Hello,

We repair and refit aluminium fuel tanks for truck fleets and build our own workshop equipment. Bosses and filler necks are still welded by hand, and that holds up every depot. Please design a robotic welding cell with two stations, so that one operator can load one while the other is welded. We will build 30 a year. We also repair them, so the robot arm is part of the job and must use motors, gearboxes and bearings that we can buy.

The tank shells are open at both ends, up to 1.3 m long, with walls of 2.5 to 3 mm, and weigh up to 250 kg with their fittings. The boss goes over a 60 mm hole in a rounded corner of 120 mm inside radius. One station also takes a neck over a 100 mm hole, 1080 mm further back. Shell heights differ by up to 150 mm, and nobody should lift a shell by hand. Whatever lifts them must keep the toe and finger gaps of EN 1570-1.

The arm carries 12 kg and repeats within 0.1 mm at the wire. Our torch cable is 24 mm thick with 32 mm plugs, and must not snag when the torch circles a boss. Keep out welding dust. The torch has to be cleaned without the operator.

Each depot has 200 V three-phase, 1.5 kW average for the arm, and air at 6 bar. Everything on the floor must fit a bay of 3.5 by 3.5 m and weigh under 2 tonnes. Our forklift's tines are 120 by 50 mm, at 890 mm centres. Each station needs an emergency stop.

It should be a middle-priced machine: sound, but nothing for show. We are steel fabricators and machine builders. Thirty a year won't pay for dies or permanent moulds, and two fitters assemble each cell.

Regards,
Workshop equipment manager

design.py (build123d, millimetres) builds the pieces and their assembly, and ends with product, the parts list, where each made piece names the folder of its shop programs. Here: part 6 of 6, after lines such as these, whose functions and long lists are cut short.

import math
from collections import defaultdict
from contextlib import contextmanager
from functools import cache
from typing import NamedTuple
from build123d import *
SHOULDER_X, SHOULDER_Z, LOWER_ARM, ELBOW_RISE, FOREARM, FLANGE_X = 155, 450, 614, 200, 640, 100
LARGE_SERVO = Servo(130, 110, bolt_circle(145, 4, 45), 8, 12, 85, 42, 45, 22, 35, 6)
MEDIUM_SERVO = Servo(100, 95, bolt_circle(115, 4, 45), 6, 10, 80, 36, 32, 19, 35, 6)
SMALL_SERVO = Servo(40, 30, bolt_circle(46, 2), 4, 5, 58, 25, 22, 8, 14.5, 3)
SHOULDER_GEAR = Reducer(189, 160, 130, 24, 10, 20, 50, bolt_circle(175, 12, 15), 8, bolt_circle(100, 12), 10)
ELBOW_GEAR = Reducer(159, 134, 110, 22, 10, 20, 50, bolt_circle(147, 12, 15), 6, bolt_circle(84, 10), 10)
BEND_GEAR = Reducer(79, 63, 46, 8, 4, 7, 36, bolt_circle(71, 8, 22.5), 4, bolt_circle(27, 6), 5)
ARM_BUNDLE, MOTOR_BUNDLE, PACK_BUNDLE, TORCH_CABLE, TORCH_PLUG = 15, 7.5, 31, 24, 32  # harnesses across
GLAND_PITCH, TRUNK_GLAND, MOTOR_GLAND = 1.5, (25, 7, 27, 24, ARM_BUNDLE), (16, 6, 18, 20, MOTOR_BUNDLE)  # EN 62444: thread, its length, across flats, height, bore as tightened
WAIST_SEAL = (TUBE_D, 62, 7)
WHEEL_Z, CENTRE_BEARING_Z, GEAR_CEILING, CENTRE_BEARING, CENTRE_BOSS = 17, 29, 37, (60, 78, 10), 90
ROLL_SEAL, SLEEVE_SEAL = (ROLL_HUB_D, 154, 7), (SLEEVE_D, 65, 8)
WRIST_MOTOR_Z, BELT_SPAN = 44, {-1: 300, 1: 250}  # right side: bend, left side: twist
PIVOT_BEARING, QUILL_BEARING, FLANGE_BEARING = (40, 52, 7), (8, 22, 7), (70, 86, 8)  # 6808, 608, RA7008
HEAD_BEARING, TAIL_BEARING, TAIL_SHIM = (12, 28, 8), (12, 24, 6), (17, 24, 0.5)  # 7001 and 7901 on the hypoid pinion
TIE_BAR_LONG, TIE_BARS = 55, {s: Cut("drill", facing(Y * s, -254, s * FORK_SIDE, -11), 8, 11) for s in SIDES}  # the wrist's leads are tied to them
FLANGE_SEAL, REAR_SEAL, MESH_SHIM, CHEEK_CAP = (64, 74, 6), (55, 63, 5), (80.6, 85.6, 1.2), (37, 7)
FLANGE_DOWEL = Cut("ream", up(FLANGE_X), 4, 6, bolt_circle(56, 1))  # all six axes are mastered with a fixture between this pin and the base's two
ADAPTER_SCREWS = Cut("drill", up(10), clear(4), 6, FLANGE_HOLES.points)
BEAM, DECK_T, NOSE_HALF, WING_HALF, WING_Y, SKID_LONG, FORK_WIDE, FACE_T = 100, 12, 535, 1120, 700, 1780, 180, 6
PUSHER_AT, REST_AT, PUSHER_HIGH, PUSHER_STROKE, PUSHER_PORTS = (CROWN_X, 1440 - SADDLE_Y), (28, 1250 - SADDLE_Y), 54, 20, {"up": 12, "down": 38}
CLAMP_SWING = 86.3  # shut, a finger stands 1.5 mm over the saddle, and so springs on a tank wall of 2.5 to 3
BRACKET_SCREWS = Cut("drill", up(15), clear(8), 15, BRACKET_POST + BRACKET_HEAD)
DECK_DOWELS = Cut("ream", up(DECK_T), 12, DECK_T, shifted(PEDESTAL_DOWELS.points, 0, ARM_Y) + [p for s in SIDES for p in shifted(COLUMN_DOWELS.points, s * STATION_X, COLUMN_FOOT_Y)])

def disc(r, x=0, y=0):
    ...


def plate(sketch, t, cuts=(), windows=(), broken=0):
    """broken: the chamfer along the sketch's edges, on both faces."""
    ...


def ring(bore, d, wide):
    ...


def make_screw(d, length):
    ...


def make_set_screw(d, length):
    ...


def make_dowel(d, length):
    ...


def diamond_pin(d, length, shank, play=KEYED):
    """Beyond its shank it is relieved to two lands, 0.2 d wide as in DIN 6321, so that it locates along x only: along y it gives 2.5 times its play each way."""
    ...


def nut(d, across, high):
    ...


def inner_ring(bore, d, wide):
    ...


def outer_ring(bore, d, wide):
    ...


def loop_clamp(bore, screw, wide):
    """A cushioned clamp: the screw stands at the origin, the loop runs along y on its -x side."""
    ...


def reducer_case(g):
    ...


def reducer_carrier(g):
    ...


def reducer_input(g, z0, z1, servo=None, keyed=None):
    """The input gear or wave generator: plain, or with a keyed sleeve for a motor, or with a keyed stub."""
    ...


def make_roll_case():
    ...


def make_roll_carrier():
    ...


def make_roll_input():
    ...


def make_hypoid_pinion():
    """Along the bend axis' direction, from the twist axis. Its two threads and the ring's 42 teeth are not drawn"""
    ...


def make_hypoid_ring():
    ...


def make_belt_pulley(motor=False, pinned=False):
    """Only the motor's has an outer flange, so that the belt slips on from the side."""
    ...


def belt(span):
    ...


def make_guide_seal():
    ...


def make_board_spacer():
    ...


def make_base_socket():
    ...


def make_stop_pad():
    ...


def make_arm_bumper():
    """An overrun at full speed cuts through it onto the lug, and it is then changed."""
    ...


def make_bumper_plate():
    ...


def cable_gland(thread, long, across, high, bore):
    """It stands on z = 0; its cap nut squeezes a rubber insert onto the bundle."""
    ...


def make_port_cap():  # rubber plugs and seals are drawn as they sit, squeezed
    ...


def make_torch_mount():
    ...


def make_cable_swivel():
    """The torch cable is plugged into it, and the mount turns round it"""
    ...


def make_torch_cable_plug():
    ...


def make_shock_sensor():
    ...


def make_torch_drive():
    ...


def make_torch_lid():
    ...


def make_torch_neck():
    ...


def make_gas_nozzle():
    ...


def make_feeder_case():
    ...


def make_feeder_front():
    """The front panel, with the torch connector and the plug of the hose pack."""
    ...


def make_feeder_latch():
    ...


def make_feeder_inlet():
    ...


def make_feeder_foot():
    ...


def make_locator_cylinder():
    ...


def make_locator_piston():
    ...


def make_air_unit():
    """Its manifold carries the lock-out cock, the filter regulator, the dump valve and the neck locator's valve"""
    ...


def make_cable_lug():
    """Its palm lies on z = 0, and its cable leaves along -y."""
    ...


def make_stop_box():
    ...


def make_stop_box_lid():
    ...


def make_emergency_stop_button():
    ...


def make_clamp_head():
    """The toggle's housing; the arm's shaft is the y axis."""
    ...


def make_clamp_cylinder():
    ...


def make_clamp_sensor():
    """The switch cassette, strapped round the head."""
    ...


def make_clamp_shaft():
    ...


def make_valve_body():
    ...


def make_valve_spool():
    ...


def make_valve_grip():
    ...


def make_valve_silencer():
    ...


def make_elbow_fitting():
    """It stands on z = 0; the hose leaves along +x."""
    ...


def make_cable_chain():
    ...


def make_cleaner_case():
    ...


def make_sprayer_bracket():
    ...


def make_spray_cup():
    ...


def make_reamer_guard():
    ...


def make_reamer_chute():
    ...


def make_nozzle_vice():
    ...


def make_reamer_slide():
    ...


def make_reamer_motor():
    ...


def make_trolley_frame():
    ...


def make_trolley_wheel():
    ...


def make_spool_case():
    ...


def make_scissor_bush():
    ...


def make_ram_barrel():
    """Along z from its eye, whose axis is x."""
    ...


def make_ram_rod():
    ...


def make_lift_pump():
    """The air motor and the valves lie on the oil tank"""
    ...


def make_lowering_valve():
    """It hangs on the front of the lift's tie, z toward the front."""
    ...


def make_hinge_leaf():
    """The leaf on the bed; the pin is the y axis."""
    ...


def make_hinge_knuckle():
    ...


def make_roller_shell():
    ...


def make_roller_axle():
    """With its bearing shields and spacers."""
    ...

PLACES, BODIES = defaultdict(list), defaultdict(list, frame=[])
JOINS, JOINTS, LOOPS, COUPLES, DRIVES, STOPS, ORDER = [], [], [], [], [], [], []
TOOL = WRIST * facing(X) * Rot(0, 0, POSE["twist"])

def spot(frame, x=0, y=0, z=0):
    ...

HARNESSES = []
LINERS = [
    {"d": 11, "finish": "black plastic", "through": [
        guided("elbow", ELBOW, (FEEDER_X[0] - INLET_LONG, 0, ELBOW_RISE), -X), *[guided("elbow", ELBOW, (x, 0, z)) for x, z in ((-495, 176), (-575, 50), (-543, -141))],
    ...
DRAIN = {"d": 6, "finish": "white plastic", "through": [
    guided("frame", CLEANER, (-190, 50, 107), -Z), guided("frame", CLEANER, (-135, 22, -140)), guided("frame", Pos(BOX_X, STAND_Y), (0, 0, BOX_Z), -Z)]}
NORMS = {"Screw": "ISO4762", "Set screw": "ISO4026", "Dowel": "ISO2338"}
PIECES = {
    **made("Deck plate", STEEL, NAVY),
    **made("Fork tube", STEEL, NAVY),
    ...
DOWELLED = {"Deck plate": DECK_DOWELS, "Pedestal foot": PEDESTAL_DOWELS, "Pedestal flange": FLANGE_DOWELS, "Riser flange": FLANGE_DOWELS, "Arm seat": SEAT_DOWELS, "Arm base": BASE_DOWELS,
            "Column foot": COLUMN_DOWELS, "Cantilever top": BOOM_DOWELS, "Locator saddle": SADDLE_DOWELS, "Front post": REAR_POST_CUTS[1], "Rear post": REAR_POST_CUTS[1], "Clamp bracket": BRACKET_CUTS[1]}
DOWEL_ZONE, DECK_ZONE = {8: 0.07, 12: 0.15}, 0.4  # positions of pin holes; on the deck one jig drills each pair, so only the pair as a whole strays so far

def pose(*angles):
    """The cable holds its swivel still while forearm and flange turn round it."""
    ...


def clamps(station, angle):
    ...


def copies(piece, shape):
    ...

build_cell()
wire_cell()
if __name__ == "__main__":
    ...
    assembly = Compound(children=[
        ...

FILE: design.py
        *copies("Shoulder reducer input", reducer_input(SHOULDER_GEAR, -43, 40, servo=LARGE_SERVO)),  # Shoulder reducer input
        *copies("Elbow reducer case", reducer_case(ELBOW_GEAR)),  # Elbow reducer case
        *copies("Elbow reducer carrier", reducer_carrier(ELBOW_GEAR)),  # Elbow reducer carrier
        *copies("Elbow reducer input", reducer_input(ELBOW_GEAR, -43, 40, servo=MEDIUM_SERVO)),  # Elbow reducer input
        *copies("Roll reducer case", make_roll_case()),  # Roll reducer case
        *copies("Roll reducer carrier", make_roll_carrier()),  # Roll reducer carrier
        *copies("Roll reducer input", make_roll_input()),  # Roll reducer input
        *copies("Bend reducer case", reducer_case(BEND_GEAR)),  # Bend reducer case
        *copies("Bend reducer carrier", reducer_carrier(BEND_GEAR)),  # Bend reducer carrier
        *copies("Bend reducer input", reducer_input(BEND_GEAR, -18.5, 24, keyed=SMALL_SERVO)),  # Bend reducer input
        *copies("Hypoid ring", make_hypoid_ring()),  # Hypoid ring
        *copies("Hypoid pinion", make_hypoid_pinion()),  # Hypoid pinion
        *copies("Bearing RA7008 inner", inner_ring(*FLANGE_BEARING)),  # Bearing RA7008 inner
        *copies("Bearing RA7008 outer", outer_ring(*FLANGE_BEARING)),  # Bearing RA7008 outer
        *copies("Bearing 6812 inner", inner_ring(*CENTRE_BEARING)),  # Bearing 6812 inner
        *copies("Bearing 6812 outer", outer_ring(*CENTRE_BEARING)),  # Bearing 6812 outer
        *copies("Bearing 6808 inner", inner_ring(*PIVOT_BEARING)),  # Bearing 6808 inner
        *copies("Bearing 6808 outer", outer_ring(*PIVOT_BEARING)),  # Bearing 6808 outer
        *copies("Bearing 608 inner", inner_ring(*QUILL_BEARING)),  # Bearing 608 inner
        *copies("Bearing 608 outer", outer_ring(*QUILL_BEARING)),  # Bearing 608 outer
        *copies("Bearing 7001 inner", inner_ring(*HEAD_BEARING)),  # Bearing 7001 inner
        *copies("Bearing 7001 outer", outer_ring(*HEAD_BEARING)),  # Bearing 7001 outer
        *copies("Bearing 7901 inner", inner_ring(*TAIL_BEARING)),  # Bearing 7901 inner
        *copies("Bearing 7901 outer", outer_ring(*TAIL_BEARING)),  # Bearing 7901 outer
        *copies("Preload shim", ring(*TAIL_SHIM)),  # Preload shim
        *copies("Motor pulley", make_belt_pulley(motor=True)),  # Motor pulley
        *copies("Bend pulley", make_belt_pulley()),  # Bend pulley
        *copies("Pinned pulley", make_belt_pulley(pinned=True)),  # Pinned pulley
        *copies("Bend belt", belt(BELT_SPAN[-1])),  # Bend belt
        *copies("Twist belt", belt(BELT_SPAN[1])),  # Twist belt
        *copies("Waist seal", ring(*WAIST_SEAL)),  # Waist seal
        *copies("Roll seal", ring(*ROLL_SEAL)),  # Roll seal
        *copies("Sleeve seal", ring(*SLEEVE_SEAL)),  # Sleeve seal
        *copies("Flange seal", ring(*FLANGE_SEAL)),  # Flange seal
        *copies("Rear seal", ring(*REAR_SEAL)),  # Rear seal
        *copies("Guide seal", make_guide_seal()),  # Guide seal
        *copies("Cheek cap", plate(disc(CHEEK_CAP[0] / 2), CHEEK_CAP[1])),  # Cheek cap
        *copies("Cable gland M25", cable_gland(*TRUNK_GLAND)),  # Cable gland M25
        *copies("Cable gland M16", cable_gland(*MOTOR_GLAND)),  # Cable gland M16
        *copies("Port cap", make_port_cap()),  # Port cap
        *copies("Harness clamp", loop_clamp(ARM_BUNDLE, 6, 14)),  # Harness clamp
        *copies("Hose pack clamp", loop_clamp(PACK_BUNDLE, 8, 20)),  # Hose pack clamp
        *copies("Stop pad", make_stop_pad()),  # Stop pad
        *copies("Arm bumper", make_arm_bumper()),  # Arm bumper
        *copies("Bumper plate", make_bumper_plate()),  # Bumper plate
        *copies("Base socket", make_base_socket()),  # Base socket
        *copies("Board spacer", make_board_spacer()),  # Board spacer
        *copies("Torch mount", make_torch_mount()),  # Torch mount
        *copies("Cable swivel", make_cable_swivel()),  # Cable swivel
        *copies("Shock sensor", make_shock_sensor()),  # Shock sensor
        *copies("Torch drive", make_torch_drive()),  # Torch drive
        *copies("Torch lid", make_torch_lid()),  # Torch lid
        *copies("Torch neck", make_torch_neck()),  # Torch neck
        *copies("Gas nozzle", make_gas_nozzle()),  # Gas nozzle
        *copies("Feeder case", make_feeder_case()),  # Feeder case
        *copies("Feeder front", make_feeder_front()),  # Feeder front
        *copies("Feeder latch", make_feeder_latch()),  # Feeder latch
        *copies("Feeder inlet", make_feeder_inlet()),  # Feeder inlet
        *copies("Feeder foot", make_feeder_foot()),  # Feeder foot
        *copies("Torch cable plug", make_torch_cable_plug()),  # Torch cable plug
        *copies("Trolley frame", make_trolley_frame()),  # Trolley frame
        *copies("Trolley wheel", make_trolley_wheel()),  # Trolley wheel
        *copies("Spool case", make_spool_case()),  # Spool case
        *copies("Cleaner case", make_cleaner_case()),  # Cleaner case
        *copies("Sprayer bracket", make_sprayer_bracket()),  # Sprayer bracket
        *copies("Spray cup", make_spray_cup()),  # Spray cup
        *copies("Reamer guard", make_reamer_guard()),  # Reamer guard
        *copies("Reamer chute", make_reamer_chute()),  # Reamer chute
        *copies("Nozzle vice", make_nozzle_vice()),  # Nozzle vice
        *copies("Reamer slide", make_reamer_slide()),  # Reamer slide
        *copies("Reamer motor", make_reamer_motor()),  # Reamer motor
        *copies("Stop box", make_stop_box()),  # Stop box
        *copies("Stop box lid", make_stop_box_lid()),  # Stop box lid
        *copies("Emergency stop button", make_emergency_stop_button()),  # Emergency stop button
        *copies("Locator cylinder", make_locator_cylinder()),  # Locator cylinder
        *copies("Locator piston", make_locator_piston()),  # Locator piston
        *copies("Clamp head", make_clamp_head()),  # Clamp head
        *copies("Clamp shaft", make_clamp_shaft()),  # Clamp shaft
        *copies("Clamp cylinder", make_clamp_cylinder()),  # Clamp cylinder
        *copies("Clamp sensor", make_clamp_sensor()),  # Clamp sensor
        *copies("Clamp elbow", make_elbow_fitting()),  # Clamp elbow
        *copies("Valve body", make_valve_body()),  # Valve body
        *copies("Valve spool", make_valve_spool()),  # Valve spool
        *copies("Valve grip", make_valve_grip()),  # Valve grip
        *copies("Valve silencer", make_valve_silencer()),  # Valve silencer
        *copies("Valve elbow", make_elbow_fitting()),  # Valve elbow
        *copies("Lift valve body", make_valve_body()),  # Lift valve body
        *copies("Lift valve spool", make_valve_spool()),  # Lift valve spool
        *copies("Lift valve grip", make_valve_grip()),  # Lift valve grip
        *copies("Lift valve silencer", make_valve_silencer()),  # Lift valve silencer
        *copies("Lift valve elbow", make_elbow_fitting()),  # Lift valve elbow
        *copies("Air unit", make_air_unit()),  # Air unit
        *copies("Earth stud", make_screw(8, 12)),  # Earth stud
        *copies("Earth screw", make_screw(5, 8)),  # Earth screw
        *copies("Cable lug", make_cable_lug()),  # Cable lug
        *copies("Cable chain", make_cable_chain()),  # Cable chain
        *copies("Ram barrel", make_ram_barrel()),  # Ram barrel
        *copies("Ram rod", make_ram_rod()),  # Ram rod
        *copies("Lift pump", make_lift_pump()),  # Lift pump
        *copies("Lowering valve", make_lowering_valve()),  # Lowering valve
        *copies("Scissor bush", make_scissor_bush()),  # Scissor bush
        *copies("Hinge leaf", make_hinge_leaf()),  # Hinge leaf
        *copies("Hinge knuckle", make_hinge_knuckle()),  # Hinge knuckle
        *copies("Hinge pin", plate(disc(4), 70)),  # Hinge pin
        *copies("Roller shell", make_roller_shell()),  # Roller shell
        *copies("Roller axle", make_roller_axle()),  # Roller axle
        *copies("Wide washer M12", ring(13, 37, 3)),  # Wide washer M12
        *copies("Wide washer M10", ring(10.5, 30, 2.5)),  # Wide washer M10
        *copies("Spring washer M10", ring(10.5, 23, 2.5)),  # Spring washer M10
        *copies("Washer M12", ring(13, 24, 2.5)),  # Washer M12
        *copies("Finger pin", ring(7, 12, 24)),  # Finger pin
        *copies("Long finger pin", ring(7, 12, 70)),  # Long finger pin
        *copies("Tie bar", ring(5, 8, TIE_BAR_LONG)),  # Tie bar
        *copies("Pulley pin", ring(1.8, 3, 30)),  # Pulley pin
        *copies("Diamond pin 4x12", diamond_pin(4, 12, FLANGE_DOWEL.depth)),  # Diamond pin 4x12
        *copies("Diamond pin 8x24", diamond_pin(8, 24, BRACKET_SCREWS.depth, 0.04)),  # Diamond pin 8x24
        *copies("Diamond pin 12x22", diamond_pin(12, 22, DECK_T, 0.12)),  # Diamond pin 12x22
        *copies("Weld nut M6", nut(6, 11, 5)),  # Weld nut M6
        *copies("Weld nut M8", nut(8, 14, 6.5)),  # Weld nut M8
        *copies("Nut M8", nut(8, 13, 6.8)),  # Nut M8
        *copies("Dowel 4x12", make_dowel(4, 12)),  # Dowel 4x12
        *copies("Dowel 8x24", make_dowel(8, 24)),  # Dowel 8x24
        *copies("Dowel 12x24", make_dowel(12, 24)),  # Dowel 12x24
        *copies("Dowel 12x40", make_dowel(12, 40)),  # Dowel 12x40
        *copies("Set screw M4x10", make_set_screw(4, 10)),  # Set screw M4x10
        *copies("Set screw M5x12", make_set_screw(5, 12)),  # Set screw M5x12
        *copies("Set screw M6x6 with thread lock", make_set_screw(6, 6)),  # Set screw M6x6 with thread lock
        *copies("Screw M3x6", make_screw(3, 6)),  # Screw M3x6
        *copies("Screw M4x6", make_screw(4, 6)),  # Screw M4x6
        *copies("Screw M4x8", make_screw(4, 8)),  # Screw M4x8
        *copies("Screw M4x10 with thread lock", make_screw(4, 10)),  # Screw M4x10 with thread lock
        *copies("Screw M4x12", make_screw(4, 12)),  # Screw M4x12
        *copies("Screw M4x16", make_screw(4, 16)),  # Screw M4x16
        *copies("Screw M4x20", make_screw(4, 20)),  # Screw M4x20
        *copies("Screw M4x25", make_screw(4, 25)),  # Screw M4x25
        *copies("Screw M5x12", make_screw(5, 12)),  # Screw M5x12
        *copies("Screw M5x16", make_screw(5, 16)),  # Screw M5x16
        *copies("Screw M5x20", make_screw(5, 20)),  # Screw M5x20
        *copies("Screw M5x35", make_screw(5, 35)),  # Screw M5x35
        *copies("Screw M5x80", make_screw(5, 80)),  # Screw M5x80
        *copies("Screw M6x10 with thread lock", make_screw(6, 10)),  # Screw M6x10 with thread lock
        *copies("Screw M6x12", make_screw(6, 12)),  # Screw M6x12
        *copies("Screw M6x16", make_screw(6, 16)),  # Screw M6x16
        *copies("Screw M6x20", make_screw(6, 20)),  # Screw M6x20
        *copies("Screw M6x25", make_screw(6, 25)),  # Screw M6x25
        *copies("Screw M6x30", make_screw(6, 30)),  # Screw M6x30
        *copies("Screw M8x12", make_screw(8, 12)),  # Screw M8x12
        *copies("Screw M8x16 with thread lock", make_screw(8, 16)),  # Screw M8x16 with thread lock
        *copies("Screw M8x20", make_screw(8, 20)),  # Screw M8x20
        *copies("Screw M8x25", make_screw(8, 25)),  # Screw M8x25
        *copies("Screw M8x30", make_screw(8, 30)),  # Screw M8x30
        *copies("Screw M8x35", make_screw(8, 35)),  # Screw M8x35
        *copies("Screw M10x22", make_screw(10, 22)),  # Screw M10x22
        *copies("Screw M10x25", make_screw(10, 25)),  # Screw M10x25
        *copies("Screw M10x35", make_screw(10, 35)),  # Screw M10x35
        *copies("Screw M10x40", make_screw(10, 40)),  # Screw M10x40
        *copies("Screw M10x60", make_screw(10, 60)),  # Screw M10x60
        *copies("Screw M12x20", make_screw(12, 20)),  # Screw M12x20
        *copies("Screw M12x30", make_screw(12, 30)),  # Screw M12x30
        *copies("Screw M12x35", make_screw(12, 35)),  # Screw M12x35
        *copies("Screw M12x40", make_screw(12, 40)),  # Screw M12x40
        *copies("Screw M12x50", make_screw(12, 50)),  # Screw M12x50
        *copies("Screw M12x80", make_screw(12, 80)),  # Screw M12x80

        *copies("Screw M16x40", make_screw(16, 40)),  # Screw M16x40
    ])

    product = {
        "name": "Twin-station robotic welding cell for fuel tanks",
        "yearly": 30,
        "pieces": {**PIECES, **{name: {"bought": f"{norm} {name.removeprefix(kind).split()[0]}"} for name in PLACES for kind, norm in NORMS.items() if name.startswith(kind)}},
        "bodies": BODIES,
        "joins": JOINS,
        "joints": JOINTS,
        "stops": STOPS,
        "loops": LOOPS,
        "couples": COUPLES,
        "drives": DRIVES,
        "tools": [{"on": "Tool flange-1", "at": spot(TOOL, z=FLANGE_X), "payload_kg": 12}],
        "harnesses": HARNESSES,
        "cables": [*LINERS, DRAIN],
        "order": ORDER,
        "tolerances": {
            **{piece: {"features": [{"at": spot(cut.face, *p, -cut.depth / 2), "size": "H7", "position": DECK_ZONE if cut is DECK_DOWELS else DOWEL_ZONE[cut.d]} for p in cut.points]} for piece, cut in DOWELLED.items()},
            **{piece: {"features": [{"at": spot(face, *FLANGE_DOWEL.points[0], -3), "size": "H7", "position": 0.03}]} for piece, face in (("Tool flange", FLANGE_DOWEL.face), ("Torch adapter", ADAPTER_SCREWS.face))},
            "together": [["Wrist body", "Gear cover"]]},
        "show": [
            {"move": {"left lift": 55, **clamps("left", CLAMP_SWING), **pose(5, -3, -14, -2, -37, 19)}, "seconds": 1.3},
            {"move": pose(-1, -1, -11, 3, -30, 52), "seconds": 0.5, "steady": True},
            {"move": pose(-4, -5, -18, 7, -29, 95), "seconds": 0.5, "steady": True},
            {"move": pose(-4, -13, -30, 10, -33, 138), "seconds": 0.5, "steady": True},
            {"move": {"right lift": 45, "neck locator": PUSHER_STROKE, **pose(0, -35, -15, 10, -10, 60)}, "seconds": 0.8},
            {"move": {**clamps("left", 0), **clamps("right", CLAMP_SWING), **pose(104, -35, -15, 21, -10, 0)}, "seconds": 1.2},
            {"move": {"left lift": 0, **pose(104, -4, -16, 21, -39, 5)}, "seconds": 0.9},
            {"move": pose(101, -14, -33, 21, -53, 40), "seconds": 0.6, "steady": True},
        ],
        "spec": {"grams": 1600000, "volts": 200, "watts": 1500},
    }
